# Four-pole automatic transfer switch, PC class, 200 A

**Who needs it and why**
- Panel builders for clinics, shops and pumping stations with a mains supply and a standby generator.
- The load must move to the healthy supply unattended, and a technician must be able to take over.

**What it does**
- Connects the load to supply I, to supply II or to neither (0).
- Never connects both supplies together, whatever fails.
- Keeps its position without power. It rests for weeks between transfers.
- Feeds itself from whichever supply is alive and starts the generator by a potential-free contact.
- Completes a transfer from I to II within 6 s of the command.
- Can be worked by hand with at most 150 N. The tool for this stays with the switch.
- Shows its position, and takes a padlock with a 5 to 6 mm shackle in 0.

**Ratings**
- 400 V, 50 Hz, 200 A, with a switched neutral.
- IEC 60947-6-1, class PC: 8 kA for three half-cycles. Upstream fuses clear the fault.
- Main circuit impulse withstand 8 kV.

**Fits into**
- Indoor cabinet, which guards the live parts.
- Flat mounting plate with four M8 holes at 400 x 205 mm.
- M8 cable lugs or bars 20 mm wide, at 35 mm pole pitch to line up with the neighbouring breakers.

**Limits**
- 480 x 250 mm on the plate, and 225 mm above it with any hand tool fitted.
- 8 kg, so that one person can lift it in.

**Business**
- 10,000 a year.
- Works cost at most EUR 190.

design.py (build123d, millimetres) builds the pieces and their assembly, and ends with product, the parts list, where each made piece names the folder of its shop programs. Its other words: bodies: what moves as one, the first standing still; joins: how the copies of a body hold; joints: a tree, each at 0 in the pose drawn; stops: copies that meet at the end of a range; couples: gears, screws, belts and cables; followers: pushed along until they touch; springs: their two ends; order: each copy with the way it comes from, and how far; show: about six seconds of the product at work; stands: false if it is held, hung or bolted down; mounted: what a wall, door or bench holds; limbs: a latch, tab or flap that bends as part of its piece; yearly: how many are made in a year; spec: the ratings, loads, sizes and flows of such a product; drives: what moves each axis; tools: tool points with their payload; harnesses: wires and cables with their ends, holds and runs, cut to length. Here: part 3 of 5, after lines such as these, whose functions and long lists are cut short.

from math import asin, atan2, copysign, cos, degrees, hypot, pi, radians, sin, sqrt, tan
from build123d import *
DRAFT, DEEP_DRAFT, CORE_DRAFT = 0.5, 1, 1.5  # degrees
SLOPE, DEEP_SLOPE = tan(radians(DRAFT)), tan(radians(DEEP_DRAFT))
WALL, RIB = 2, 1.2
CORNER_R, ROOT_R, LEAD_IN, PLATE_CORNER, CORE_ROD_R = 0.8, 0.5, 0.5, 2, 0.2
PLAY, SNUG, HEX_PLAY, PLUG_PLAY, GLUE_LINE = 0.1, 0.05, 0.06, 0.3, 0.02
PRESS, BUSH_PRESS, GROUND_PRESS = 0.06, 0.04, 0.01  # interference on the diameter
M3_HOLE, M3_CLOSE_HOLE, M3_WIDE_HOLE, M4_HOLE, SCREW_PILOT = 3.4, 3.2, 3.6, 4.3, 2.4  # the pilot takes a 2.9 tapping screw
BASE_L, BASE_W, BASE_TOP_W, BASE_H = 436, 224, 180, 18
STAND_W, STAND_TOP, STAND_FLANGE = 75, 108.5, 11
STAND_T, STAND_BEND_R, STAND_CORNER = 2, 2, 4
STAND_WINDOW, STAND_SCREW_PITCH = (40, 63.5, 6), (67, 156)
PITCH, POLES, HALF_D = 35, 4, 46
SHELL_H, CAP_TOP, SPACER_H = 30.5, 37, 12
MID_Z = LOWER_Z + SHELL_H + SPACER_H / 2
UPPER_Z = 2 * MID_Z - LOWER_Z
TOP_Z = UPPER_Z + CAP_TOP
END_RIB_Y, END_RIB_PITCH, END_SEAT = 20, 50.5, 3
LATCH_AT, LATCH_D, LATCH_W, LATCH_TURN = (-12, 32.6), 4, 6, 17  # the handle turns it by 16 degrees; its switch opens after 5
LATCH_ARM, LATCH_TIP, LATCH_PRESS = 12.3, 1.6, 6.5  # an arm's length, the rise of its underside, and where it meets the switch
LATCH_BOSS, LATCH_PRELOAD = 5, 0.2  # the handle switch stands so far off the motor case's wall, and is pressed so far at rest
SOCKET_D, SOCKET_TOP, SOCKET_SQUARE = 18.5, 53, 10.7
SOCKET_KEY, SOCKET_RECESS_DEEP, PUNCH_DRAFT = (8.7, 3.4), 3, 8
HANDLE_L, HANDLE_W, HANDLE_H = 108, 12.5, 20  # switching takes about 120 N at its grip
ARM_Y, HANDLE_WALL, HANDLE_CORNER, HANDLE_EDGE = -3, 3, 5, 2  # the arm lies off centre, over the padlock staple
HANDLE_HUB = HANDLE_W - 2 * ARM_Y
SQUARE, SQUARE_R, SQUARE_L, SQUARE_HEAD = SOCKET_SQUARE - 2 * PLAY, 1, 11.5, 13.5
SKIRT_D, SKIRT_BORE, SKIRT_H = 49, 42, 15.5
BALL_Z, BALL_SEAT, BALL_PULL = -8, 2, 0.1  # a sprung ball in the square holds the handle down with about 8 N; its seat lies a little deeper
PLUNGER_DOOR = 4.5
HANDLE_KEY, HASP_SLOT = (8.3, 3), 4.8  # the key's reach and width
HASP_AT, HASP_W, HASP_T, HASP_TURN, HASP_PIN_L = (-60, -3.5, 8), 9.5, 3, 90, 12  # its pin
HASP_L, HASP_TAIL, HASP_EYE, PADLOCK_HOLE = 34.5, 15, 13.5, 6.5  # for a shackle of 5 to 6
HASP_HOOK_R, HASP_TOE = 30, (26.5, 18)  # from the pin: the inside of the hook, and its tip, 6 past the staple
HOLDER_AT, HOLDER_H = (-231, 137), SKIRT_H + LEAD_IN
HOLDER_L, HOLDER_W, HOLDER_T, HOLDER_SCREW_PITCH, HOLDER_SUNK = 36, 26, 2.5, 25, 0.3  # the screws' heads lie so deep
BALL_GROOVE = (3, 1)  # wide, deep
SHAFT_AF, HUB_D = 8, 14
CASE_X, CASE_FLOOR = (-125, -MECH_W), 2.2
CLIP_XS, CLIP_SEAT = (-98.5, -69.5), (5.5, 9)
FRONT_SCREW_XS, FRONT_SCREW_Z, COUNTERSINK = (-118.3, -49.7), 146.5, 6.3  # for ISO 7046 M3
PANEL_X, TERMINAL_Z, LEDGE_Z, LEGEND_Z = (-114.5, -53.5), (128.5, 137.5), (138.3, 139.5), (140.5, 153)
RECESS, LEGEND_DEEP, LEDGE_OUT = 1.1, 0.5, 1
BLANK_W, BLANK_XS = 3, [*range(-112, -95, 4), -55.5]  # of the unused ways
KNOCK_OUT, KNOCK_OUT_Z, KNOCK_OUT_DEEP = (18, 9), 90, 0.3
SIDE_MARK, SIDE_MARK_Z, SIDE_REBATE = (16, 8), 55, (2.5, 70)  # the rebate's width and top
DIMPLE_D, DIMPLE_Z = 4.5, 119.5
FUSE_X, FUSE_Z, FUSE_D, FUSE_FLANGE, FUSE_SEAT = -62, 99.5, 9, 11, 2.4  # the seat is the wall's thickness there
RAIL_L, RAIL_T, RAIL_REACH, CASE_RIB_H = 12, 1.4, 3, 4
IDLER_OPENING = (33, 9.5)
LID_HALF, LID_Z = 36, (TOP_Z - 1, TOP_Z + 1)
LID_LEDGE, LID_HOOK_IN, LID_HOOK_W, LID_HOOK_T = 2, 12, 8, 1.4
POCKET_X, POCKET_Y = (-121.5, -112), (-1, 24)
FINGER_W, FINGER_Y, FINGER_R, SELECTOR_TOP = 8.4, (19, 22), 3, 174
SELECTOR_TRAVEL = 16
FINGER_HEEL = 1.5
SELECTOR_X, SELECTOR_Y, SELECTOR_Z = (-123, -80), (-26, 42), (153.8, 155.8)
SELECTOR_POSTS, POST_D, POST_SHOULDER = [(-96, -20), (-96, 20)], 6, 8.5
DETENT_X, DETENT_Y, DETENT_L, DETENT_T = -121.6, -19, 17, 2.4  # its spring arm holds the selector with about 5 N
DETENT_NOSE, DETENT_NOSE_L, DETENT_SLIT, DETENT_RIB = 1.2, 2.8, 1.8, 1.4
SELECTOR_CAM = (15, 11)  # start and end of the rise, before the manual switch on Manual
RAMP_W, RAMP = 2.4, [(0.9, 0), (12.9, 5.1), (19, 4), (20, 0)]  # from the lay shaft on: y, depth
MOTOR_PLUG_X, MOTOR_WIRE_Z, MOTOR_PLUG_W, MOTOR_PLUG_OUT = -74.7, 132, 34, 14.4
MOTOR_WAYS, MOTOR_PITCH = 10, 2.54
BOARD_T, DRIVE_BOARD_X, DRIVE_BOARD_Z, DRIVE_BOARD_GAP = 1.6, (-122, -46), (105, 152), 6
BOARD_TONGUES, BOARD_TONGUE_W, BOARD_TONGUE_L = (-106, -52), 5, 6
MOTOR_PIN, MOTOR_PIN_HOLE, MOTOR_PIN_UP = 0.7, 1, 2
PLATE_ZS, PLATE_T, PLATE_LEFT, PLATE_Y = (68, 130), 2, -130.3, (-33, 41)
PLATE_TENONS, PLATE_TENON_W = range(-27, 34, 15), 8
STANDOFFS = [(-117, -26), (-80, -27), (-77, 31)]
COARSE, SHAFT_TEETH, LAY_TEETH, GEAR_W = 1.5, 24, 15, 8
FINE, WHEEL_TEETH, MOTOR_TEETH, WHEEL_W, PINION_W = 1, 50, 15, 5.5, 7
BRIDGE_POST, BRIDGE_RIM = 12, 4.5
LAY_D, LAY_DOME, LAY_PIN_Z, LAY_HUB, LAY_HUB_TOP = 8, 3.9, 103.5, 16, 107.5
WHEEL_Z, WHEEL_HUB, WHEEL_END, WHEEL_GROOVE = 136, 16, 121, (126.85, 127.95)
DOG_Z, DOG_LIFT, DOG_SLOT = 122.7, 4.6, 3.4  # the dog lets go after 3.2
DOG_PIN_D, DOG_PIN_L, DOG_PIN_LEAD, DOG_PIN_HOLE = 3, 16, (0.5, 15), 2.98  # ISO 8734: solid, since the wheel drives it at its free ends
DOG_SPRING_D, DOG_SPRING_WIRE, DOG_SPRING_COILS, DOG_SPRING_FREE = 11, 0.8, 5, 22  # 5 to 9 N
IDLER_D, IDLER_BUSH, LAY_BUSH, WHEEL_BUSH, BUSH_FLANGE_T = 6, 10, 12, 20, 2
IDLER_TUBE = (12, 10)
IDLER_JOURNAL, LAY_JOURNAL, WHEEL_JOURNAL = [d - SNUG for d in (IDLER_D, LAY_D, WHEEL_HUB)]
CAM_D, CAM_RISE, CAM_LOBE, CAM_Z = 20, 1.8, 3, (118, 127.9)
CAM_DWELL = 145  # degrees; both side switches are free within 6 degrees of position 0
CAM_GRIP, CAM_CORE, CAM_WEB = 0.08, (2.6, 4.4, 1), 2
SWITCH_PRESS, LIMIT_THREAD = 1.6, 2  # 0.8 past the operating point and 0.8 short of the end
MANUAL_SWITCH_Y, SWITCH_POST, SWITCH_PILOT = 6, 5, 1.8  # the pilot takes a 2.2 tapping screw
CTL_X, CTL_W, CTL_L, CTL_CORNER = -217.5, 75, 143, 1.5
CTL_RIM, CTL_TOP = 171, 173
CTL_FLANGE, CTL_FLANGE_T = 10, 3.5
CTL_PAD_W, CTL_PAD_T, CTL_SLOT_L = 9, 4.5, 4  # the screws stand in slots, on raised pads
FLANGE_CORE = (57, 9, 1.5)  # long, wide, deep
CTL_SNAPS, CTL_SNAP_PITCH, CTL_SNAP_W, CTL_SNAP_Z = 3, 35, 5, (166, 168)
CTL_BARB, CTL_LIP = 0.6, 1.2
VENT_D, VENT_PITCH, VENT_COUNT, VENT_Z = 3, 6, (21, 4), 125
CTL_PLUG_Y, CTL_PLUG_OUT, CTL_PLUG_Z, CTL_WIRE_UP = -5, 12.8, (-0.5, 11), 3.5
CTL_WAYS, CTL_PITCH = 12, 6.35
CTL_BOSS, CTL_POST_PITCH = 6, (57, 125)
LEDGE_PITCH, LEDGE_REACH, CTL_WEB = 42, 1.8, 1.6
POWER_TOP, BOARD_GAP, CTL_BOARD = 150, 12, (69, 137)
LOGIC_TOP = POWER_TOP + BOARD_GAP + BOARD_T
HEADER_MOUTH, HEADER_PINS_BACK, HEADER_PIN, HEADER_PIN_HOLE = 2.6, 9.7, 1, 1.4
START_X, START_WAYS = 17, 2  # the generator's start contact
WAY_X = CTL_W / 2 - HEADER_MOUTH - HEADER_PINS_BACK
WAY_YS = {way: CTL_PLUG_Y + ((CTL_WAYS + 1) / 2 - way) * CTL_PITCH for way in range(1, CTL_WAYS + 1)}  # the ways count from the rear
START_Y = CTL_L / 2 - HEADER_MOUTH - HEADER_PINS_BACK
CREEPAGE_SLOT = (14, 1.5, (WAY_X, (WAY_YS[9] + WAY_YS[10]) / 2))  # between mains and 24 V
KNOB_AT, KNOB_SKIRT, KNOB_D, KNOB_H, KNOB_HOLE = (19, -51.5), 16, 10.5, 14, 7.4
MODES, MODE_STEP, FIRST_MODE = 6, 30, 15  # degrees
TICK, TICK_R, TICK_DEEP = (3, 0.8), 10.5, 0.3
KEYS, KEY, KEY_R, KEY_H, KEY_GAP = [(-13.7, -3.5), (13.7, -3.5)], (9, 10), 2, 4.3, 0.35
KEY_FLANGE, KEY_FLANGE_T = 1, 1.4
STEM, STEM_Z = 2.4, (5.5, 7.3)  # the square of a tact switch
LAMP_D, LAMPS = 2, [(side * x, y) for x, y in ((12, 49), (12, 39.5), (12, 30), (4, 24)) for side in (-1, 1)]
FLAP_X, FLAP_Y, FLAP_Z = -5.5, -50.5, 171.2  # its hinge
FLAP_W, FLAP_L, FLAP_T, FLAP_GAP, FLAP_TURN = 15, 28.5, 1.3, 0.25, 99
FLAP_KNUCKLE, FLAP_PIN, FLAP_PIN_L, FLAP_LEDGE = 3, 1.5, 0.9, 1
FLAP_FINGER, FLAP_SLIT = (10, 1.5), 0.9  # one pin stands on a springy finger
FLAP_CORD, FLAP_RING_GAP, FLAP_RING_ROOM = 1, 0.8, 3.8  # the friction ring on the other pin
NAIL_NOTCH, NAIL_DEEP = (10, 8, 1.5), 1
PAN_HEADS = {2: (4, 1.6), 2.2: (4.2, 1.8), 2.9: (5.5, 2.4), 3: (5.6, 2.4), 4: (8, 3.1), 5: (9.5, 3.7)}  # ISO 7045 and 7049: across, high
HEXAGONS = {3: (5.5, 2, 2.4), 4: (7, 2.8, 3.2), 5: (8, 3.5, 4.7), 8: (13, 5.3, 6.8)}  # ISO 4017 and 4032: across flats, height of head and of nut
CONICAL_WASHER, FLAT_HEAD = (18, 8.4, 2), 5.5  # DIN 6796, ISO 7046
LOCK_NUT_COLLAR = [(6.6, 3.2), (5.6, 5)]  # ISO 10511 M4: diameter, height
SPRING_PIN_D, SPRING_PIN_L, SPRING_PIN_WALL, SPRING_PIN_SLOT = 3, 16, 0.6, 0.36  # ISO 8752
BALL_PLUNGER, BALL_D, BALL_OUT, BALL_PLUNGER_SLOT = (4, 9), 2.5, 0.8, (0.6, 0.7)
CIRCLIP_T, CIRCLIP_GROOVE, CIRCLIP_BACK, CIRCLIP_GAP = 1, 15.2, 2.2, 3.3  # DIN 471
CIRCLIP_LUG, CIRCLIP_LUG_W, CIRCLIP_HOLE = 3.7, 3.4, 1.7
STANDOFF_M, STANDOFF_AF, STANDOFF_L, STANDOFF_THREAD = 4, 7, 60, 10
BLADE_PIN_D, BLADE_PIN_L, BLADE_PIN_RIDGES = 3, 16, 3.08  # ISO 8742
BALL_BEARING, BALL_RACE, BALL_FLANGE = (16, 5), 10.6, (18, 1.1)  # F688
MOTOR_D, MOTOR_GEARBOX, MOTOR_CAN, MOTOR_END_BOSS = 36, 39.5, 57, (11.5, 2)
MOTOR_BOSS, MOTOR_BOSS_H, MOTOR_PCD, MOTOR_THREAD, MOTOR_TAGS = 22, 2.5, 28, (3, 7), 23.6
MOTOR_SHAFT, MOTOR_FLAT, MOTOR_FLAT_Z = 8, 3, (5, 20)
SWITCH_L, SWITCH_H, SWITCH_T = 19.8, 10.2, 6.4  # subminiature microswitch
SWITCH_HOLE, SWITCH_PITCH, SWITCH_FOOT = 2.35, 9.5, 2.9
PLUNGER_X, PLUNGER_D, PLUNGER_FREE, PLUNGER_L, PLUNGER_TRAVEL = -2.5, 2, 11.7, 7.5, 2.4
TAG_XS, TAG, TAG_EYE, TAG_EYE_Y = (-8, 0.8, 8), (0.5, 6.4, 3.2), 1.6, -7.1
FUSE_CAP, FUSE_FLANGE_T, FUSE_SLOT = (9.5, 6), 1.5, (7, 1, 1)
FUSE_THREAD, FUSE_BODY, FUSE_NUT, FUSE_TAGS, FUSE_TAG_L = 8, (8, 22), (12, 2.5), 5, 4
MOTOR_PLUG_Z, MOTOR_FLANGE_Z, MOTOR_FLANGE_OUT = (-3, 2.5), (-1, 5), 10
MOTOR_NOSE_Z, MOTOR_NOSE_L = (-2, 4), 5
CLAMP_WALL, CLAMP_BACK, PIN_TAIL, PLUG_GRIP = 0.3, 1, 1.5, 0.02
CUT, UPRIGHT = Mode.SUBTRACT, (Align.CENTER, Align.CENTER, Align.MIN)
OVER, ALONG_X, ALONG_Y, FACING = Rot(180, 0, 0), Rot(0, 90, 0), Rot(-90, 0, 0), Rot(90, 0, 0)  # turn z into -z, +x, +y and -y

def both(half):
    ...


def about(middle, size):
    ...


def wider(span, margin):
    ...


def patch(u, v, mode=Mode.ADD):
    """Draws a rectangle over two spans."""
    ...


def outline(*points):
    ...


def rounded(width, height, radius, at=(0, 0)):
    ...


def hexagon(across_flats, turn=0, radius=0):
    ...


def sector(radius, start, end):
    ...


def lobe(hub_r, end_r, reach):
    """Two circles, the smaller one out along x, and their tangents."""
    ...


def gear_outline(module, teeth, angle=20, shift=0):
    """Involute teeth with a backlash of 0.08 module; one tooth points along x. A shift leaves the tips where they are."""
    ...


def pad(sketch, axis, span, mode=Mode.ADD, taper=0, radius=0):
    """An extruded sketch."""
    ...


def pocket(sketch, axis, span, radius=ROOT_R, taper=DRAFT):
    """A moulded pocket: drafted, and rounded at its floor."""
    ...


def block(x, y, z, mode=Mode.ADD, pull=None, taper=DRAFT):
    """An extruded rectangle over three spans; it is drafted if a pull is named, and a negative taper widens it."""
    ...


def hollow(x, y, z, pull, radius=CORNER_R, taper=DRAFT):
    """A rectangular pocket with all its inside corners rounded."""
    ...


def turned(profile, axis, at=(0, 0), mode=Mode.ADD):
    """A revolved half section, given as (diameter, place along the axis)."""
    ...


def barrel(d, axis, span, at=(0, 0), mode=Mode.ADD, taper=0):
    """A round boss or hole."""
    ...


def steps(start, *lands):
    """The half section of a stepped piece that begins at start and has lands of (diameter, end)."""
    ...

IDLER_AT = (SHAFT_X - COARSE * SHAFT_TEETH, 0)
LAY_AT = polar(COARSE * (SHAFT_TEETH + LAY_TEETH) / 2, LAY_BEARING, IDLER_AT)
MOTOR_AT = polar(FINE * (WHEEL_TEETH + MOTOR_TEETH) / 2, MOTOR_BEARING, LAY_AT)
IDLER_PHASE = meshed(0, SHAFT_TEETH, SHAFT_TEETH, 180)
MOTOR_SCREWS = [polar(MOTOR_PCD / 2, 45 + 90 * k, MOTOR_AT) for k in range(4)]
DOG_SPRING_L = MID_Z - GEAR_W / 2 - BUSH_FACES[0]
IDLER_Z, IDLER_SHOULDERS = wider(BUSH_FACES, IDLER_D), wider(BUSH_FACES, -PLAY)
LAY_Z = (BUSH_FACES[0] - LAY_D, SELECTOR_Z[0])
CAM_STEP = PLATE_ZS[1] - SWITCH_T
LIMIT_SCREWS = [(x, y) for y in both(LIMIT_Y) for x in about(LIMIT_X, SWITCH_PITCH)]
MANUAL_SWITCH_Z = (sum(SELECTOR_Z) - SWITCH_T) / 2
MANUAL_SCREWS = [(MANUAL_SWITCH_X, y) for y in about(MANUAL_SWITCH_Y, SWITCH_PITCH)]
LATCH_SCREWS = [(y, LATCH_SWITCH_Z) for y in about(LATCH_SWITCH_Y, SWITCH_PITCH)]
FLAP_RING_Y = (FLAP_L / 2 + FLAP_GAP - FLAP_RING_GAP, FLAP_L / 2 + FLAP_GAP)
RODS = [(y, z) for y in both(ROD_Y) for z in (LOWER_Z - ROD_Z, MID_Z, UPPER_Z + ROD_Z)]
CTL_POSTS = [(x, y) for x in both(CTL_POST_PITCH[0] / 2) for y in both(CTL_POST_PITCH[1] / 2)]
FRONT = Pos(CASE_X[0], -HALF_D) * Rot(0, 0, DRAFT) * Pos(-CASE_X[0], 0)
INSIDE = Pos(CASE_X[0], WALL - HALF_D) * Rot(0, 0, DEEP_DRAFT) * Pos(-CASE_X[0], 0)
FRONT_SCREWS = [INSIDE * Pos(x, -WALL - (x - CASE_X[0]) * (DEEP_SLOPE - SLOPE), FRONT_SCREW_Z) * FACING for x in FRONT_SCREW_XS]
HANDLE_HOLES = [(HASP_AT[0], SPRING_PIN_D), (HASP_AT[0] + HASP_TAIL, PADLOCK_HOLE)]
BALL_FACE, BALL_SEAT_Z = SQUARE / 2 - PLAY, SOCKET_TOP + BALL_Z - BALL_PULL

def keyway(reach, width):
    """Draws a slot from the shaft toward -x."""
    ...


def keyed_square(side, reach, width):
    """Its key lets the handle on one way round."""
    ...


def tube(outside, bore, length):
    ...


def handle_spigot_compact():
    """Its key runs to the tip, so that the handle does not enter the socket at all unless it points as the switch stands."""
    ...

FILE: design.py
def make_handle():
    """An insulating lever, moulded round its spigot, with the hasp in a slot under its arm. An O-ring on the pin presses the hasp against the slot's wall, so that it stays where it is set."""
    spigot, (x, _, z), roof = handle_spigot_compact(), HASP_AT, HANDLE_H - HANDLE_WALL
    slot, core = ((HANDLE_W - HASP_SLOT) / 2 - HANDLE_L, -SKIRT_D / 2 - LEAD_IN), (WALL - SKIRT_D / 2, -HANDLE_HUB / 2)
    with BuildSketch() as plan:
        RectangleRounded(HANDLE_HUB, HANDLE_HUB, HANDLE_CORNER)
        with Locations((HANDLE_WALL, ARM_Y)):
            keyway(HANDLE_L + HANDLE_WALL, HANDLE_W)
        fillet(plan.vertices().sort_by_distance((-HANDLE_HUB / 2, ARM_Y + HANDLE_W / 2))[0], HANDLE_EDGE / 3)
    with BuildSketch() as skirt:
        Circle(SKIRT_D / 2)
        Circle(SKIRT_BORE / 2, mode=CUT)
    with BuildPart() as handle:
        pad(plan.sketch, "z", (0, HANDLE_H), taper=DRAFT, radius=HANDLE_EDGE)
        turned([(SKIRT_D, 0), (SKIRT_D - PLAY, HANDLE_WALL - HANDLE_EDGE), (SKIRT_D - 2 * HANDLE_EDGE, HANDLE_WALL)], "z")
        pad(skirt.sketch, "z", (0, -SKIRT_H), taper=DEEP_DRAFT)
        for span, depth in ((slot, (0, roof)), (core, (HANDLE_H, HANDLE_WALL))):
            pocket(rounded(span[1] - span[0], HASP_SLOT, RIB, (sum(span) / 2, ARM_Y)), "z", depth, taper=CORE_DRAFT)
        for place in (x - 2 * HASP_TAIL, x + HASP_TAIL):  # stops of the hasp's arm and of its eye
            block(about(place, HASP_T), about(ARM_Y, HASP_SLOT), (roof, z + HASP_EYE / 2), pull="z", taper=4 * CORE_DRAFT)
        for place, d in HANDLE_HOLES:
            with Locations(Plane.XZ), Locations((place, z)):
                Hole(d / 2)
        barrel(PLUNGER_DOOR, "y", (-SKIRT_D / 2, WALL - SKIRT_BORE / 2), (0, BALL_Z), CUT)  # the ball plunger is screwed in through here
        add(spigot, mode=CUT)
    return handle.part


def make_hasp():
    """Drawn folded. Swung down in position 0, its hook passes under the staple, and its eye lines up with the handle's padlock holes. The hook is curved about the pin, so that a pull cannot open it."""
    belly, (toe_x, toe_z) = HASP_EYE / 2 - HASP_W, HASP_TOE
    with BuildPart() as hasp:
        with BuildSketch(Plane.XZ) as blank:
            patch((-HASP_L, -toe_x), (-toe_z, belly))
            Circle(HASP_HOOK_R, mode=CUT)
            patch((-HASP_L - WALL, 0), (belly, HASP_EYE / 2))
            Circle(HASP_L, mode=Mode.INTERSECT)
            with Locations((0, -HASP_TAIL / 2)):
                SlotCenterToCenter(HASP_TAIL, HASP_EYE, rotation=90)
            fillet([corner for corner in blank.vertices() if corner.X < -HASP_EYE or abs(corner.Y - belly) < PLAY], CORNER_R)
            Circle(M3_CLOSE_HOLE / 2, mode=CUT)
            with Locations((0, -HASP_TAIL)):
                Circle(PADLOCK_HOLE / 2, mode=CUT)
        extrude(amount=HASP_T / 2, both=True)
    return hasp.part


def ball_groove():
    """The handle's ball catches at its end."""
    width, depth = BALL_GROOVE
    block(both(width / 2), (BALL_FACE, BALL_FACE + depth), (0, HOLDER_H + BALL_Z + BALL_SEAT / 2 + PLAY), CUT, "z")


def make_handle_holder():
    """Keyed like the switch's socket, so that the handle's arm hangs toward the base."""
    square = keyed_square(*[size + 2 * PLAY for size in (SOCKET_SQUARE, *SOCKET_KEY)])
    with BuildSketch() as boss:
        RectangleRounded(SOCKET_SQUARE + 2 * WALL, SOCKET_SQUARE + 2 * WALL, SQUARE_R + WALL)
        keyway(HANDLE_KEY[0] + WALL, HANDLE_KEY[1] + 2 * WALL)
    with BuildPart() as holder:
        with BuildSketch():
            SlotOverall(HOLDER_L, HOLDER_W, rotation=90)
        extrude(amount=HOLDER_T)
        pad(boss.sketch, "z", (HOLDER_T, HOLDER_H), taper=DRAFT)
        pad(square, "z", (HOLDER_H, 0), CUT, DRAFT)
        ball_groove()
        with Locations((0, 0, HOLDER_T)), GridLocations(0, HOLDER_SCREW_PITCH, 1, 2):
            CounterSinkHole(M3_HOLE / 2, COUNTERSINK / 2 + HOLDER_SUNK, HOLDER_T, 90)
    return holder.part


# Motor operator

def case_front():
    """What the slide forms in the motor case's front wall."""
    with Locations(FRONT):
        for x in CLIP_XS:
            block(about(x, CLIP_SEAT[0]), (-WALL, RECESS), (TOP_Z - CLIP_SEAT[1], TOP_Z), CUT)  # seats for a plug shroud
        block(PANEL_X, (-WALL, LEGEND_DEEP), LEGEND_Z, CUT)
        block(PANEL_X, (-LEDGE_OUT, LEGEND_DEEP), LEDGE_Z)
        block(PANEL_X, (-WALL, RECESS), TERMINAL_Z, CUT)
        for x in BLANK_XS:
            block(about(x, BLANK_W), (2 * PLAY, RECESS + PLAY), (TERMINAL_Z[0], TERMINAL_Z[1] - RECESS))
        for x in FRONT_SCREW_XS:
            barrel(DIMPLE_D, "y", (-WALL, KNOCK_OUT_DEEP), (x, DIMPLE_Z), CUT)
    with BuildSketch(Plane(FRONT * FACING), mode=Mode.PRIVATE) as knock_outs, Locations(*[(x, 0) for x in CASE_X]):
        with Locations((0, KNOCK_OUT_Z)):
            SlotOverall(*KNOCK_OUT)
        with Locations((0, SIDE_MARK_Z)):
            Rectangle(*SIDE_MARK)
        patch(both(SIDE_REBATE[0]), (BASE_H, SIDE_REBATE[1]))
    extrude(knock_outs.sketch, KNOCK_OUT_DEEP, both=True, mode=CUT)
    with Locations(INSIDE):
        block(about(MOTOR_PLUG_X, MOTOR_PLUG_W + 2 * PLUG_PLAY), (-2 * WALL, PLAY), wider(TERMINAL_Z, PLAY), CUT, "y", DEEP_DRAFT)
        barrel(FUSE_FLANGE + 2 * PLUG_PLAY, "y", (-2 * WALL, -FUSE_SEAT), (FUSE_X, FUSE_Z), CUT)
        barrel(FUSE_D + PLUG_PLAY, "y", (-FUSE_SEAT, PLAY), (FUSE_X, FUSE_Z), CUT, DEEP_DRAFT)
    with Locations(*FRONT_SCREWS):
        CounterSinkHole(M3_HOLE / 2, COUNTERSINK / 2, 2 * WALL, 90)


def make_motor_case():
    """A tub that is open toward the left end plate."""
    floor = CASE_X[1] - CASE_FLOOR
    with BuildPart() as case:
        block(CASE_X, both(HALF_D), (BASE_H, TOP_Z), pull="x")
        hollow((CASE_X[0], floor), both(HALF_D - WALL), (BASE_H + WALL, TOP_Z - WALL), "x", taper=DEEP_DRAFT)
        block((CASE_X[0], floor), both(LID_HALF - LID_LEDGE), (UPPER_Z, TOP_Z), CUT)
        block(CASE_X, both(LID_HALF + 2 * PLAY), (LID_Z[0], TOP_Z), CUT)
        with BuildSketch(Plane.YZ.offset(floor)):  # for the tie rods, the idler and the gear plates' tenons
            with Locations(*RODS):
                Circle(M4_HOLE / 2)
            with Locations((0, MID_Z)):
                Rectangle(*IDLER_OPENING)
            with Locations(*[(y, z) for y in PLATE_TENONS for z in PLATE_ZS]):
                patch(both(PLATE_TENON_W / 2 + SNUG), (0, PLATE_T + PLAY))
        extrude(amount=CASE_FLOOR, mode=CUT)
        for z in PLATE_ZS:  # rails that the gear frame slides in on
            slot = (z, z + PLATE_T + PLAY)
            for span in zip(slot, wider(slot, RAIL_T)):
                block((floor, floor - RAIL_L), (PLATE_Y[1] - RAIL_REACH, HALF_D - WALL), span, pull="x")
        with GridLocations(0, 2 * END_RIB_Y, 1, 2):  # ribs under the gear frame
            block((floor, floor - CASE_RIB_H), both(RIB / 2), (BASE_H + WALL, PLATE_ZS[0]), pull="x")
        block((floor, CASE_X[1]), wider((LATCH_AT[0] - LATCH_ARM, LATCH_AT[0] + LATCH_D / 2), LEAD_IN), (UPPER_Z + SHELL_H - LEAD_IN, TOP_Z), CUT)  # the handle latch reaches in here
        for at in LATCH_SCREWS:  # bosses of the handle switch
            barrel(SWITCH_POST, "x", (floor, floor - LATCH_BOSS), at, taper=DRAFT)
            barrel(SWITCH_PILOT, "x", (floor - LATCH_BOSS, floor + RIB), at, CUT, DRAFT)
        case_front()
    return case.part


def make_motor_lid():
    under, guide, post_end = LID_Z[0], SELECTOR_Z[1] + PLAY, SELECTOR_Z[0] - PLAY
    leg, switch_seat = LID_HALF - LID_LEDGE - PLAY, MANUAL_SWITCH_Z + SWITCH_T
    with BuildSketch() as detent, Locations((DETENT_X - DETENT_RIB / 2, DETENT_Y - SELECTOR_TRAVEL / 2)):  # the selector's nose rides over this rib
        SlotOverall(SELECTOR_TRAVEL - DETENT_NOSE_L + DETENT_RIB / 2, DETENT_RIB, rotation=90)
    with BuildPart() as lid:
        block(wider(CASE_X, -PLAY), both(LID_HALF), LID_Z)
        chamfer(lid.edges().filter_by(Axis.X).group_by(Axis.Z)[-1], LEAD_IN)
        block(wider(POCKET_X, RIB), wider(POCKET_Y, RIB), (under, guide), pull="z")
        block(POCKET_X, POCKET_Y, (LID_Z[1], guide), CUT, "z")
        block(about(LAY_AT[0], RIB), both(leg - LID_HOOK_T / 2), (under, guide), pull="z")  # backs the selector against the dog spring
        for x in (*wider(CASE_X, -LID_HOOK_IN), LAY_AT[0]):  # hooks that slide in under the case's roof
            roof = TOP_Z - WALL - (x + LID_HOOK_W / 2 - CASE_X[0]) * DEEP_SLOPE
            with Locations((x, 0)), PolarLocations(0, 2):
                block(both(LID_HOOK_W / 2), (leg - LID_HOOK_T, leg), (under, roof - LID_HOOK_T), pull="z")
                block(both(LID_HOOK_W / 2 - PLAY), (leg - LID_HOOK_T / 2, LID_HALF - LEAD_IN), (roof - LID_HOOK_T, roof))
        pad(detent.sketch, "z", (under, post_end), taper=DRAFT)
        with Locations(*SELECTOR_POSTS):
            barrel(POST_D, "z", (under, post_end), taper=DRAFT)
            with PolarLocations(0, 2, 0, 180):
                block(both(POST_SHOULDER / 2), both(RIB / 2), (under, guide), pull="z")
            barrel(SCREW_PILOT, "z", (post_end, under), mode=CUT, taper=DRAFT)
        with Locations(*MANUAL_SCREWS):  # bosses of the manual switch
            barrel(SWITCH_POST, "z", (under, switch_seat), taper=DRAFT)
            barrel(SWITCH_PILOT, "z", (switch_seat, under + LEAD_IN), mode=CUT, taper=DRAFT)
    return lid.part


def make_selector():
    """Drawn on Auto. Its ramp pushes the lay shaft down, and holds it there past the crest; its edge trips the manual switch; its spring arm catches in both places."""
    (left, right), (front, rear), (under, top) = SELECTOR_X, SELECTOR_Y, SELECTOR_Z
    start, end = [MANUAL_SWITCH_Y + PLUNGER_X + SELECTOR_TRAVEL - before for before in SELECTOR_CAM]
    nose = DETENT_NOSE_L / 2
    with BuildPart() as selector:
        with BuildSketch(Plane.XY.offset(under)):
            Polygon((left, front), (right, front), (right, start), (right + CAM_RISE, end), (right + CAM_RISE, rear), (left, rear), align=None)
            with Locations((DETENT_X, DETENT_Y)):
                patch((left - DETENT_X, DETENT_T + DETENT_SLIT), (front - DETENT_Y, DETENT_L), CUT)
                patch((0, DETENT_T), (-nose, DETENT_L))
                Polygon((0, -nose), (0, nose), (-DETENT_NOSE, nose - DETENT_NOSE), (-DETENT_NOSE, DETENT_NOSE - nose), align=None)
            with Locations(*SELECTOR_POSTS), Locations((0, SELECTOR_TRAVEL / 2)):
                SlotOverall(SELECTOR_TRAVEL + POST_D - PLAY, POST_D + PLAY, rotation=90, mode=CUT)
        extrude(amount=top - under)
        block(about(sum(POCKET_X) / 2, FINGER_W), FINGER_Y, (top, SELECTOR_TOP), pull="z")
        fillet(selector.edges(Select.LAST).group_by(Axis.Z)[0], ROOT_R)
        fillet(selector.edges().filter_by(Axis.Y).group_by(Axis.Z)[-1], FINGER_R)
        heel = outline((FINGER_Y[1] - LEAD_IN, top), (FINGER_Y[1] + FINGER_HEEL, top), (FINGER_Y[1] - LEAD_IN, SELECTOR_TOP - FINGER_R))
        pad(heel, "x", about(sum(POCKET_X) / 2, FINGER_W - LEAD_IN))
        with BuildSketch(Plane.YZ.offset(LAY_AT[0])):
            Polygon(*[(LAY_AT[1] + y, under - depth) for y, depth in RAMP], align=None)
        extrude(amount=RAMP_W / 2, both=True)
    return selector.part


def gear_plate_outline(stock):
    """Tenons hold it in the case's side; two slots straddle the ribs of the end plate."""
    with BuildSketch(mode=Mode.PRIVATE) as plate:
        patch((PLATE_LEFT, CASE_X[1] - CASE_FLOOR), PLATE_Y)
        fillet(plate.vertices(), PLATE_CORNER - LEAD_IN)
        for y in PLATE_TENONS:
            patch((CASE_X[1] - CASE_FLOOR, CASE_X[1] - PLAY), about(y, PLATE_TENON_W))
        for y in both(END_RIB_Y):
            patch((PLATE_LEFT, CASE_X[0] - END_SEAT + SNUG), about(y, PLATE_T), CUT)
        with Locations(*STANDOFFS):
            Circle(M4_HOLE / 2, mode=CUT)
        with Locations(IDLER_AT):
            Circle((IDLER_BUSH - stock) / 2, mode=CUT)
    return plate.sketch

def make_lower_gear_plate(stock=0):
    with BuildPart() as plate:
        extrude(gear_plate_outline(stock), PLATE_T)
        with Locations(LAY_AT):
            Hole((LAY_BUSH - stock) / 2)
        with Locations(MOTOR_AT):
            Hole(MOTOR_D / 2 + LEAD_IN)
    return plate.part


def upper_gear_plate_blank(stock=0):
    with BuildPart() as plate:
        with BuildSketch():
            add(gear_plate_outline(stock))
            for x in BOARD_TONGUES:
                patch(about(x, BOARD_TONGUE_W), (PLATE_Y[0] - BOARD_TONGUE_L, PLATE_Y[0]))  # carry the drive board into the case
        extrude(amount=PLATE_T)
        with Locations(LAY_AT):
            Hole((WHEEL_BUSH - stock) / 2)
        with Locations(MOTOR_AT):
            Hole((MOTOR_BOSS + PLAY) / 2)
        with Locations(*MOTOR_SCREWS):
            Hole(M3_CLOSE_HOLE / 2)
    return plate.part


def make_upper_gear_plate():
    blank = upper_gear_plate_blank()
    with BuildPart() as plate:
        add(blank)
        with Locations(*LIMIT_SCREWS):
            Hole(LIMIT_THREAD / 2)
    return plate.part


def make_pinion_bridge(stock=0):
    """Stands on three of the motor's screws, and is centred by its bearing before they are tightened. The bearing keeps the tooth force within what the gearbox bears."""
    with BuildPart() as bridge:
        with BuildSketch(Plane.XY.rotated((0, 0, 45))) as blank:
            Circle(MOTOR_PCD / 2 + BRIDGE_RIM)
            patch(both(MOTOR_D), (-MOTOR_D, -BRIDGE_RIM), CUT)
            Circle(BALL_BEARING[0] / 2 + BRIDGE_RIM)
            fillet(blank.vertices(), PLATE_CORNER)
            Circle((BALL_BEARING[0] - stock) / 2, mode=CUT)
            with PolarLocations(MOTOR_PCD / 2, 3, 0, 270):
                Circle(M3_WIDE_HOLE / 2, mode=CUT)
        extrude(amount=PLATE_T)
    return bridge.part


def make_idler_shaft():
    """Both meshes bend it the same way, with 1400 N or about 300 MPa, so its hexagon has no groove or hole."""
    with BuildPart() as shaft:
        barrel(IDLER_JOURNAL, "z", IDLER_Z)
        chamfer(shaft.edges().filter_by(GeomType.CIRCLE), LEAD_IN)
        pad(hexagon(SHAFT_AF), "z", IDLER_SHOULDERS)
    return shaft.part


def idler_spacer(start, end):
    return tube(*IDLER_TUBE, end - start)


def make_cam():
    """The upper lobe trips the end switches of I and II. The wide lower lobe holds the switch of that side of 0 open on which the shaft stands. Their flanks rise at 26 degrees at most."""
    nose, flank = [lobe(CAM_D / 2 - less, CAM_LOBE / 2 - less, (CAM_D - CAM_LOBE) / 2 + CAM_RISE) for less in (0, PLAY)]
    with BuildSketch() as dwell:
        add([flank.rotate(Axis.Z, turn) for turn in both(CAM_DWELL / 2)])
        add(sector(CAM_D / 2 + CAM_RISE - PLAY, *both(CAM_DWELL / 2)))
    with BuildPart() as cam:
        for end, track in zip(CAM_Z, (dwell.face(), nose)):
            pad(track.rotate(Axis.Z, 270), "z", (CAM_STEP, end), taper=DRAFT)
            pad(hexagon(SHAFT_AF - CAM_GRIP + 2 * abs(end - CAM_STEP) * SLOPE, IDLER_PHASE), "z", (end, CAM_STEP), CUT, DRAFT)
            with PolarLocations((CAM_D + SHAFT_AF) / 4, 6, IDLER_PHASE + 30):
                pad(rounded(*CAM_CORE), "z", (end, CAM_STEP + copysign(CAM_WEB / 2, end - CAM_STEP)), CUT, DEEP_DRAFT)
    return cam.part


def make_lay_shaft():
    """Its domed end rides on the selector's ramp."""
    with BuildPart() as shaft:
        barrel(LAY_JOURNAL, "z", LAY_Z)
        chamfer(shaft.edges().sort_by(Axis.Z)[0], LEAD_IN)
        fillet(shaft.edges().sort_by(Axis.Z)[-1], LAY_DOME)
        for z, d in ((LAY_PIN_Z, SPRING_PIN_D), (DOG_Z, DOG_PIN_HOLE)):
            with Locations(Plane.XZ), Locations((0, z)):
                Hole(d / 2)
    return shaft.part


def lay_pinion_compact():
    teeth = (MID_Z - GEAR_W / 2, MID_Z + GEAR_W / 2 + DOG_LIFT)
    with BuildPart() as pinion:
        pad(gear_outline(COARSE, LAY_TEETH), "z", teeth)
        barrel(LAY_HUB, "z", (teeth[1], LAY_HUB_TOP))
        barrel(LAY_D, "z", (teeth[0], LAY_HUB_TOP), mode=CUT)
    return pinion.part


def make_lay_pinion():
    """Wide enough to stay in mesh while the shaft is pushed down."""
    compact = lay_pinion_compact()
    with BuildPart() as pinion:
        add(compact)
        with Locations(Plane.XZ), Locations((0, LAY_PIN_Z)):
            Hole(SPRING_PIN_D / 2)
    return pinion.part


def dog_wheel_compact(stock=0):
    with BuildPart() as wheel:
        pad(gear_outline(FINE, WHEEL_TEETH), "z", (WHEEL_Z, WHEEL_Z + WHEEL_W))
        barrel(WHEEL_JOURNAL + stock, "z", (WHEEL_END, WHEEL_Z))
        barrel(LAY_D - stock, "z", (WHEEL_END, WHEEL_Z + WHEEL_W), mode=CUT)
        with PolarLocations(0, 2, 0, 180):
            block(both(DOG_SLOT / 2), both(WHEEL_HUB), (WHEEL_END, DOG_Z + DOG_PIN_D / 2 + PLAY), CUT)
    return wheel.part


def make_dog_wheel():
    """Turns loose on the lay shaft, and drives it only while the cross pin lies in a slot of its hub; after use of the handle it finds one within a quarter turn."""
    compact = dog_wheel_compact()
    with BuildPart() as wheel:
        add(compact)
        with BuildSketch(Plane.XZ):  # groove for a DIN 471 circlip
            patch((CIRCLIP_GROOVE / 2, WHEEL_HUB), WHEEL_GROOVE)
        revolve(axis=Axis.Z, mode=CUT)
    return wheel.part


def make_motor_pinion():
    """The shaft's flat drives it, and retaining compound holds it there."""
    with BuildPart() as pinion:
        extrude(gear_outline(FINE, MOTOR_TEETH), PINION_W)
        with BuildSketch():
            Circle(MOTOR_SHAFT / 2 + SNUG)
            patch((MOTOR_FLAT + SNUG, MOTOR_SHAFT), both(MOTOR_SHAFT), CUT)
        extrude(amount=PINION_W, mode=CUT)
    return pinion.part


def make_dog_spring():
    return tube(DOG_SPRING_D, DOG_SPRING_D - 2 * DOG_SPRING_WIRE, DOG_SPRING_L)  # the coil's envelope


def make_drive_board():
    with BuildPart() as board:
        with BuildSketch() as blank:
            patch(DRIVE_BOARD_X, DRIVE_BOARD_Z)
            fillet(blank.vertices(), PLATE_CORNER / 2)
            with Locations(*[(x, FRONT_SCREW_Z) for x in FRONT_SCREW_XS]):
                Circle(M3_CLOSE_HOLE / 2, mode=CUT)
            with Locations(*[(x, PLATE_ZS[1] + PLATE_T / 2) for x in BOARD_TONGUES]):
                SlotCenterToCenter(BOARD_TONGUE_W, PLATE_T + 2 * PLAY, mode=CUT)
            with Locations((MOTOR_PLUG_X, MOTOR_WIRE_Z + MOTOR_PIN_UP)), GridLocations(MOTOR_PITCH, 0, MOTOR_WAYS, 1):
                Circle(MOTOR_PIN_HOLE / 2, mode=CUT)
        extrude(amount=BOARD_T)
    return board.part


# Controller

def controller_flanges():
    """The floor runs out into a flange at each end; their tops slope by the draft."""
    end, screw, top = CTL_L / 2 + CTL_FLANGE, STAND_SCREW_PITCH[1] / 2, STAND_TOP + CTL_PAD_T + PLAY
    with BuildSketch(mode=Mode.PRIVATE) as slots, GridLocations(STAND_SCREW_PITCH[0], STAND_SCREW_PITCH[1] - CTL_SLOT_L, 2, 2):
        SlotCenterToCenter(CTL_SLOT_L, M3_WIDE_HOLE, rotation=90)
    with BuildPart(mode=Mode.PRIVATE) as flanges:
        pad(rounded(CTL_W - LEAD_IN, 2 * end, STAND_CORNER), "z", (top, STAND_TOP), taper=DEEP_DRAFT)
        with PolarLocations(0, 2):
            for thickness, half in ((CTL_PAD_T, CTL_W / 2), (CTL_FLANGE_T, CTL_W / 2 - CTL_PAD_W)):
                slope = [(y, STAND_TOP + thickness + (screw - y) * SLOPE) for y in (CTL_L / 2 - WALL, end)]
                pad(outline(*slope, (end, top), (slope[0][0], top)), "x", both(half), CUT)
        pad(slots.sketch, "z", (STAND_TOP, top), CUT, DEEP_DRAFT)
    return flanges.part


def make_controller_case():
    floor, seat, in_wall = STAND_TOP + WALL, POWER_TOP - BOARD_T, CTL_W / 2 - WALL
    (core_l, core_w, core_deep), opening = FLANGE_CORE, wider([POWER_TOP + z for z in CTL_PLUG_Z], PLUG_PLAY)
    with BuildPart() as case:
        pad(rounded(CTL_W, CTL_L, CTL_CORNER), "z", (CTL_RIM, STAND_TOP), taper=DEEP_DRAFT)
        add(controller_flanges())
        with GridLocations(0, CTL_L + 2 * (CTL_FLANGE - WALL) - core_w, 1, 2):
            hollow(both(core_l / 2), both(core_w / 2), (STAND_TOP, STAND_TOP + core_deep), "z", ROOT_R)
        hollow(both(CTL_W / 2 - WALL), both(CTL_L / 2 - WALL), (CTL_RIM, floor), "z", taper=DEEP_DRAFT)
        with BuildSketch(Plane.YZ):  # vents, and catches for the face's hooks
            with Locations((0, VENT_Z)), GridLocations(VENT_PITCH, VENT_PITCH, *VENT_COUNT):
                Circle(VENT_D / 2)
            with GridLocations(CTL_SNAP_PITCH, 0, CTL_SNAPS, 1):
                patch(both(CTL_SNAP_W / 2 + 2 * PLAY), wider(CTL_SNAP_Z, SNUG))
        extrude(amount=CTL_W / 2, both=True, mode=CUT)
        block((CTL_BOARD[0] / 2, CTL_W / 2), about(CTL_PLUG_Y, CTL_WAYS * CTL_PITCH + 2 * PLUG_PLAY), opening, CUT)
        block(about(START_X, START_WAYS * CTL_PITCH + 2 * PLUG_PLAY), (CTL_BOARD[1] / 2, CTL_L / 2), opening, CUT)
        with GridLocations(HOLDER_SCREW_PITCH, 0, 2, 1):  # for the handle's holder
            barrel(M3_WIDE_HOLE, "y", (CTL_L / 2, CTL_L / 2 - 2 * WALL), (HOLDER_AT[0] - CTL_X, HOLDER_AT[1]), CUT, DEEP_DRAFT)
        with PolarLocations(0, 2), GridLocations(0, LEDGE_PITCH, 1, 2):  # ledges under the power board
            block((CTL_BOARD[0] / 2 - LEDGE_REACH, in_wall + ROOT_R), both(CTL_WEB / 2), (floor, seat), pull="z")
    return case.part


def flap_well():
    """The flap lies sunk on a ledge round the opening; its pins snap into blind seats."""
    under, across = FLAP_Z - FLAP_KNUCKLE / 2 - RIB, about(FLAP_Y, FLAP_L + 2 * FLAP_GAP)
    left, knuckle = FLAP_X - FLAP_W - FLAP_GAP, about(FLAP_X, FLAP_KNUCKLE + 2 * PLUG_PLAY)
    pins = about(FLAP_Y, FLAP_L + 2 * (FLAP_PIN_L + PLUG_PLAY))
    block(wider((left, knuckle[1]), RIB), wider(pins, RIB), (under, CTL_RIM))
    block((left, knuckle[1]), across, (FLAP_Z + FLAP_KNUCKLE / 2 - FLAP_T, CTL_TOP), CUT)
    block(knuckle, across, (FLAP_Z - FLAP_KNUCKLE / 2 - SNUG, CTL_TOP), CUT)
    block(knuckle, [FLAP_Y + y for y in FLAP_RING_Y], (FLAP_Z - FLAP_RING_ROOM / 2, FLAP_Z), CUT)
    block((left + FLAP_LEDGE, knuckle[0]), wider(across, -FLAP_LEDGE), (under, CTL_TOP), CUT)
    for span in zip(about(FLAP_Y, FLAP_L), pins):
        block(about(FLAP_X, FLAP_PIN + 2 * PLAY), span, (under, FLAP_Z + FLAP_PIN / 2 + PLAY), CUT)
    pad(rounded(*NAIL_NOTCH, (left, FLAP_Y)), "z", (CTL_TOP - NAIL_DEEP, CTL_TOP), CUT)


def make_controller_face():
    rim, (tip, catch) = CTL_W / 2 - WALL - PLAY, CTL_SNAP_Z
    hook = outline((rim - CTL_LIP, CTL_RIM), (rim - CTL_LIP + PLAY, tip), (rim - PLAY, tip), (rim + CTL_BARB, catch - LEAD_IN),
                   (rim + CTL_BARB, catch), (rim, catch), (rim, CTL_RIM))
    with BuildPart() as face:
        with BuildSketch(Plane.XY.offset(CTL_RIM)):
            RectangleRounded(CTL_W, CTL_L, CTL_CORNER)
        extrude(amount=CTL_TOP - CTL_RIM)
        fillet(face.edges().group_by(Axis.Z)[-1], CORNER_R)
        with Locations(*CTL_POSTS):  # both boards hang on these bosses
            barrel(CTL_BOSS, "z", (CTL_RIM, LOGIC_TOP), taper=DRAFT)
            barrel(SCREW_PILOT, "z", (LOGIC_TOP, CTL_RIM), mode=CUT, taper=DRAFT)
        with BuildSketch(Plane.XY.offset(CTL_RIM)):  # locating lip
            RectangleRounded(*[size - 2 * (WALL + PLAY) for size in (CTL_W, CTL_L)], CORNER_R + CTL_LIP)
            RectangleRounded(*[size - 2 * (WALL + PLAY + CTL_LIP) for size in (CTL_W, CTL_L)], CORNER_R, mode=CUT)
        extrude(amount=-CTL_LIP)
        with PolarLocations(0, 2), GridLocations(0, CTL_SNAP_PITCH, 1, CTL_SNAPS):
            pad(hook, "y", both(CTL_SNAP_W / 2))
        flap_well()
        with BuildSketch(Plane.XY.offset(CTL_RIM)):
            with Locations(*KEYS):
                RectangleRounded(*[size + 2 * KEY_GAP for size in KEY], KEY_R + KEY_GAP)
            with Locations(*LAMPS):
                Circle(LAMP_D / 2)
            with Locations(KNOB_AT):
                Circle(KNOB_HOLE / 2)
        extrude(amount=CTL_TOP - CTL_RIM, mode=CUT)
        with BuildSketch(Plane.XY.offset(CTL_TOP)), Locations(KNOB_AT), PolarLocations(TICK_R, MODES, FIRST_MODE, MODES * MODE_STEP):
            Rectangle(*TICK)
        extrude(amount=-TICK_DEEP, mode=CUT)
    return face.part


def make_flap():
    """Covers the setting switches; it turns about y. An O-ring on one pin presses the knuckle against the well's other end."""
    length, width = FLAP_FINGER
    with BuildPart() as flap:
        with BuildSketch(Plane.XZ):
            Circle(FLAP_KNUCKLE / 2)
            patch((-FLAP_W, 0), (FLAP_KNUCKLE / 2 - FLAP_T, FLAP_KNUCKLE / 2))
        extrude(amount=FLAP_L / 2, both=True)
        block(both(FLAP_RING_ROOM / 2), FLAP_RING_Y, both(FLAP_KNUCKLE), CUT)
        barrel(FLAP_KNUCKLE, "y", (-FLAP_RING_Y[1], 0))
        barrel(FLAP_PIN, "y", both(FLAP_L / 2 + FLAP_PIN_L))
        chamfer(flap.edges().group_by(Axis.Y)[0] + flap.edges().group_by(Axis.Y)[-1], FLAP_PIN_L / 3)
        block((-length, FLAP_KNUCKLE), about(width + (FLAP_SLIT - FLAP_L) / 2, FLAP_SLIT), both(FLAP_KNUCKLE), CUT)
    return flap.part


def make_key():
    """Its underside lies on z = 0. It is pressed onto the stem of a tact switch, and its flange keeps it under the face."""
    with BuildPart() as key:
        with BuildSketch():
            RectangleRounded(*KEY, KEY_R)
        extrude(amount=KEY_H, taper=DEEP_DRAFT)
        pad(rounded(*[size + 2 * KEY_FLANGE for size in KEY], KEY_R + KEY_FLANGE), "z", (0, KEY_FLANGE_T))
        with BuildSketch(mode=Mode.PRIVATE) as core:
            RectangleRounded(*[size - 2 * RIB for size in KEY], KEY_R - RIB)
            RectangleRounded(STEM + WALL, STEM + WALL, WALL / 2, mode=CUT)
        pad(core.sketch, "z", (0, KEY_H - KEY_FLANGE_T), CUT)
        with BuildSketch():
            Rectangle(STEM - PRESS, STEM - PRESS)
        extrude(amount=STEM_Z[1] - STEM_Z[0], mode=CUT)
    return key.part


def controller_board_outline():
    with BuildSketch(mode=Mode.PRIVATE) as board:
        RectangleRounded(*CTL_BOARD, PLATE_CORNER)
        with Locations(*CTL_POSTS):
            Circle(M3_CLOSE_HOLE / 2, mode=CUT)
    return board.sketch


def make_power_board():
    length, width, at = CREEPAGE_SLOT
    with BuildPart() as board:
        with BuildSketch():
            add(controller_board_outline())
            with Locations(at):
                SlotOverall(length, width, mode=CUT)
            with Locations(*[(WAY_X, y) for y in WAY_YS.values()], *[(x, START_Y) for x in about(START_X, CTL_PITCH)]):
                Circle(HEADER_PIN_HOLE / 2, mode=CUT)
        extrude(amount=BOARD_T)
    return board.part


def make_logic_board():
    with BuildPart() as board:
        extrude(controller_board_outline(), BOARD_T)
    return board.part


# Bought parts

def cross_recess(d, head, span):
    with PolarLocations(0, 2, 0, 180):
        block(both(head / 4), both(d / 9), span, CUT)


def pan_screw(d, length):
    head, height = PAN_HEADS[d]
    with BuildPart() as screw:
        turned(steps(-length, (d, 0), (head, height)), "z")
        fillet(screw.edges().group_by(Axis.Z)[-1], height / 2)
        cross_recess(d, head, (height / 2, height))
    return screw.part


def countersunk_screw(d, length):
    """The top of its head lies on z = 0."""
    with BuildPart() as screw:
        turned([(d, -length), *[(across, (across - COUNTERSINK) / 2) for across in (d, FLAT_HEAD)], (FLAT_HEAD, 0)], "z")
        cross_recess(d, FLAT_HEAD, (-d / 3, 0))
    return screw.part


def hexagon_body(across_flats, height, turn=0):
    """Its corners are turned off at both ends."""
    bevel = across_flats / 16
    with BuildPart(mode=Mode.PRIVATE) as body:
        turned([(across_flats - PLAY, 0), (1.2 * across_flats, bevel), (1.2 * across_flats, height - bevel), (across_flats - PLAY, height)], "z")
        extrude(hexagon(across_flats, turn), height, mode=Mode.INTERSECT)
    return body.part


def hex_bolt(d, length):
    with BuildPart() as bolt:
        add(hexagon_body(*HEXAGONS[d][:2]))
        barrel(d, "z", (-length, 0))
    return bolt.part


def hex_nut(d, across_flats, height):
    with BuildPart() as nut:
        add(hexagon_body(across_flats, height))
        Hole(d / 2)
    return nut.part


def make_lock_nut():
    with BuildPart() as nut:
        add(hexagon_body(*HEXAGONS[4][::2]))
        turned(LOCK_NUT_COLLAR, "z")
        Hole(4 / 2)
    return nut.part


def make_standoff():
    with BuildPart() as standoff:
        add(hexagon_body(STANDOFF_AF, STANDOFF_L, 30))
        with Locations((0, 0, 0), (0, 0, STANDOFF_L - STANDOFF_THREAD)):
            Cylinder(STANDOFF_M / 2, STANDOFF_THREAD, align=UPRIGHT, mode=CUT)
    return standoff.part


def dowel(d, span):
    with BuildPart() as pin:
        barrel(d, "z", span)
        chamfer(pin.edges().filter_by(GeomType.CIRCLE), d / 10)
    return pin.part


def make_dog_pin():
    """Its lead, on z = 0, goes in first."""
    radius, (lead, angle) = DOG_PIN_D / 2, DOG_PIN_LEAD
    with BuildPart() as pin:
        barrel(DOG_PIN_D, "z", (lead, DOG_PIN_L))
        fillet(pin.edges().sort_by(Axis.Z)[-1], 0.08 * DOG_PIN_D)
        Cone(radius - lead * tan(radians(angle)), radius, lead, align=(Align.CENTER, Align.CENTER, Align.MIN))
    return pin.part


def collar_bush(bore, shank, length, flange, height):
    """A clinch nut or a flanged bush: the flange stands on z = 0."""
    with BuildPart() as bush:
        turned(steps(-length, (shank, 0), (flange, height)), "z")
        Hole(bore / 2)
    return bush.part


def flanged_bush(bore, outside, length, flange, height=BUSH_FLANGE_T):
    return collar_bush(bore, outside + BUSH_PRESS, length - height, flange, height)


def open_ring(outside, bore, thickness, gap):
    """A clip or a spring washer, open toward +x."""
    with BuildPart() as ring:
        with BuildSketch():
            Circle(outside / 2)
            Circle(bore / 2, mode=CUT)
            patch((0, outside), both(gap / 2), CUT)
        extrude(amount=thickness)
    return ring.part


def make_wheel_circlip():
    inner, across = CIRCLIP_GROOVE / 2, (CIRCLIP_GAP + CIRCLIP_LUG_W) / 2
    outer = inner + CIRCLIP_LUG
    with BuildPart() as ring:
        with BuildSketch() as flat:
            with Locations((0, CIRCLIP_BACK / 5)):
                Circle(inner + 0.8 * CIRCLIP_BACK)  # off centre: the ring thins toward its lugs
            for x in both(across):
                patch(about(x, CIRCLIP_LUG_W), (-outer, 0))
            Circle(outer, mode=Mode.INTERSECT)
            Circle(inner, mode=CUT)
            patch(both(CIRCLIP_GAP / 2), (-2 * outer, 0), CUT)
            fillet(flat.vertices(), 3 * PLAY)
            with Locations((0, -sqrt((outer - CIRCLIP_HOLE) ** 2 - across ** 2))), GridLocations(2 * across, 0, 2, 1):
                Circle(CIRCLIP_HOLE / 2, mode=CUT)  # for the pliers
        extrude(amount=CIRCLIP_T)
    return ring.part


def make_grooved_pin():
    plain = dowel(BLADE_PIN_D, (0, BLADE_PIN_L))
    with BuildPart() as pin:
        add(plain)
        barrel(BLADE_PIN_RIDGES, "z", about(BLADE_PIN_L / 2, BLADE_PIN_L / 3))  # the envelope of its ridges
    return pin.part


def spring_pin(length):
    with BuildPart() as pin:
        barrel(SPRING_PIN_D, "z", (-length, 0))
        chamfer(pin.edges().filter_by(GeomType.CIRCLE), SPRING_PIN_WALL / 2)
        Hole(SPRING_PIN_D / 2 - SPRING_PIN_WALL)
        block(both(SPRING_PIN_SLOT / 2), (-SPRING_PIN_D, 0), (-length, 0), CUT)
    return pin.part


def make_ball_plunger():
    """Its nose lies on z = 0."""
    (d, length), (slot, deep) = BALL_PLUNGER, BALL_PLUNGER_SLOT
    sleeve = dowel(d, (-length, 0))
    with BuildPart() as plunger:
        add(sleeve)
        turned(steps(-BALL_D, (BALL_D + SNUG, -2 * PLAY), (BALL_D - SNUG, 0)), "z", mode=CUT)  # its spring is left out
        block(both(d), both(slot / 2), (-length, deep - length), CUT)
    return plunger.part


def make_plunger_ball():
    with BuildPart() as ball, Locations((0, 0, BALL_OUT - BALL_D / 2)):
        Sphere(BALL_D / 2)
    return ball.part


def o_ring(bore, cord):
    with BuildPart() as ring:
        Torus((bore + cord) / 2, cord / 2)
    return ring.part


def make_motor_gearbox():
    d, depth = MOTOR_THREAD
    with BuildPart() as box:
        turned(steps(-MOTOR_GEARBOX, (MOTOR_D, 0), (MOTOR_BOSS, MOTOR_BOSS_H)), "z")
        with PolarLocations(MOTOR_PCD / 2, 4, 45):
            barrel(d, "z", (-depth, 0), mode=CUT)
        barrel(MOTOR_SHAFT + PLAY, "z", (-depth, MOTOR_BOSS_H), mode=CUT)
    return box.part


def solder_tag_pair(pitch, span):
    with GridLocations(pitch, 0, 2, 1):
        block(both(TAG[0] / 2), both(TAG[2] / 2), span)


def make_motor_can():
    end, (boss, height) = -MOTOR_GEARBOX - MOTOR_CAN, MOTOR_END_BOSS
    with BuildPart() as motor:
        barrel(MOTOR_D - 2 * PLAY, "z", (end, -MOTOR_GEARBOX))
        fillet(motor.edges().group_by(Axis.Z)[0], CORNER_R)
        barrel(boss, "z", (end - height, end))
        solder_tag_pair(MOTOR_TAGS, (end - TAG[1], end))
    return motor.part


def make_motor_shaft():
    with BuildPart() as shaft:
        barrel(MOTOR_SHAFT, "z", (-MOTOR_THREAD[1], MOTOR_FLAT_Z[1]))
        block((MOTOR_FLAT, MOTOR_SHAFT), both(MOTOR_SHAFT), MOTOR_FLAT_Z, CUT)
    return shaft.part


def make_microswitch():
    top = SWITCH_H - SWITCH_FOOT
    with BuildPart() as case:
        with BuildSketch() as side:
            patch(both(SWITCH_L / 2), (-SWITCH_FOOT, top))
            chamfer(side.vertices(), LEAD_IN)
            with GridLocations(SWITCH_PITCH, 0, 2, 1):
                Circle(SWITCH_HOLE / 2, mode=CUT)
        extrude(amount=SWITCH_T)
        barrel(PLUNGER_D + PLAY, "y", (PLUNGER_FREE - PLUNGER_L - PLUNGER_TRAVEL, top), (PLUNGER_X, SWITCH_T / 2), CUT)
    return case.part


def make_microswitch_plunger():
    with BuildPart() as plunger:
        barrel(PLUNGER_D, "y", (PLUNGER_FREE - PLUNGER_L, PLUNGER_FREE), (PLUNGER_X, SWITCH_T / 2))
        fillet(plunger.edges().group_by(Axis.Y)[-1], PLUNGER_D / 5)
    return plunger.part


def make_microswitch_terminals():
    thickness, length, width = TAG
    with BuildPart() as tags:
        with BuildSketch(*[Plane.YZ.offset(x) for x in TAG_XS]):
            patch((-SWITCH_FOOT - length, -SWITCH_FOOT), about(SWITCH_T / 2, width))
            with Locations((TAG_EYE_Y, SWITCH_T / 2)):
                Circle(TAG_EYE / 2, mode=CUT)
        extrude(amount=thickness / 2, both=True)
    return tags.part


def make_fuse_holder():
    """Its flange bears on z = 0."""
    body, length = FUSE_BODY
    with BuildPart() as holder:
        turned(steps(-length, (body, -FUSE_THREAD), (FUSE_D, 0), (FUSE_FLANGE, FUSE_FLANGE_T), FUSE_CAP), "z")
        with Locations((0, 0, FUSE_CAP[1] - FUSE_SLOT[2])):
            Box(*FUSE_SLOT, align=UPRIGHT, mode=CUT)
        solder_tag_pair(FUSE_TAGS, (-length - FUSE_TAG_L, -length))
    return holder.part


def operator_ways():
    return GridLocations(MOTOR_PITCH, 0, MOTOR_WAYS, 1)


def make_operator_pin():
    with BuildPart() as pin:
        block(both(MOTOR_PIN / 2), (CLAMP_BACK, DRIVE_BOARD_GAP + BOARD_T + PIN_TAIL), about(MOTOR_PIN_UP, MOTOR_PIN))
    return pin.part


def make_operator_header():
    pin = make_operator_pin()
    with BuildPart() as header:
        block(both(MOTOR_PLUG_W / 2), (PLAY, DRIVE_BOARD_GAP), (MOTOR_PLUG_Z[0], MOTOR_FLANGE_Z[1]))
        block(both(MOTOR_WAYS * MOTOR_PITCH / 2), (0, MOTOR_NOSE_L), MOTOR_NOSE_Z, CUT)
        with operator_ways():
            add(pin, mode=CUT)
    return header.part
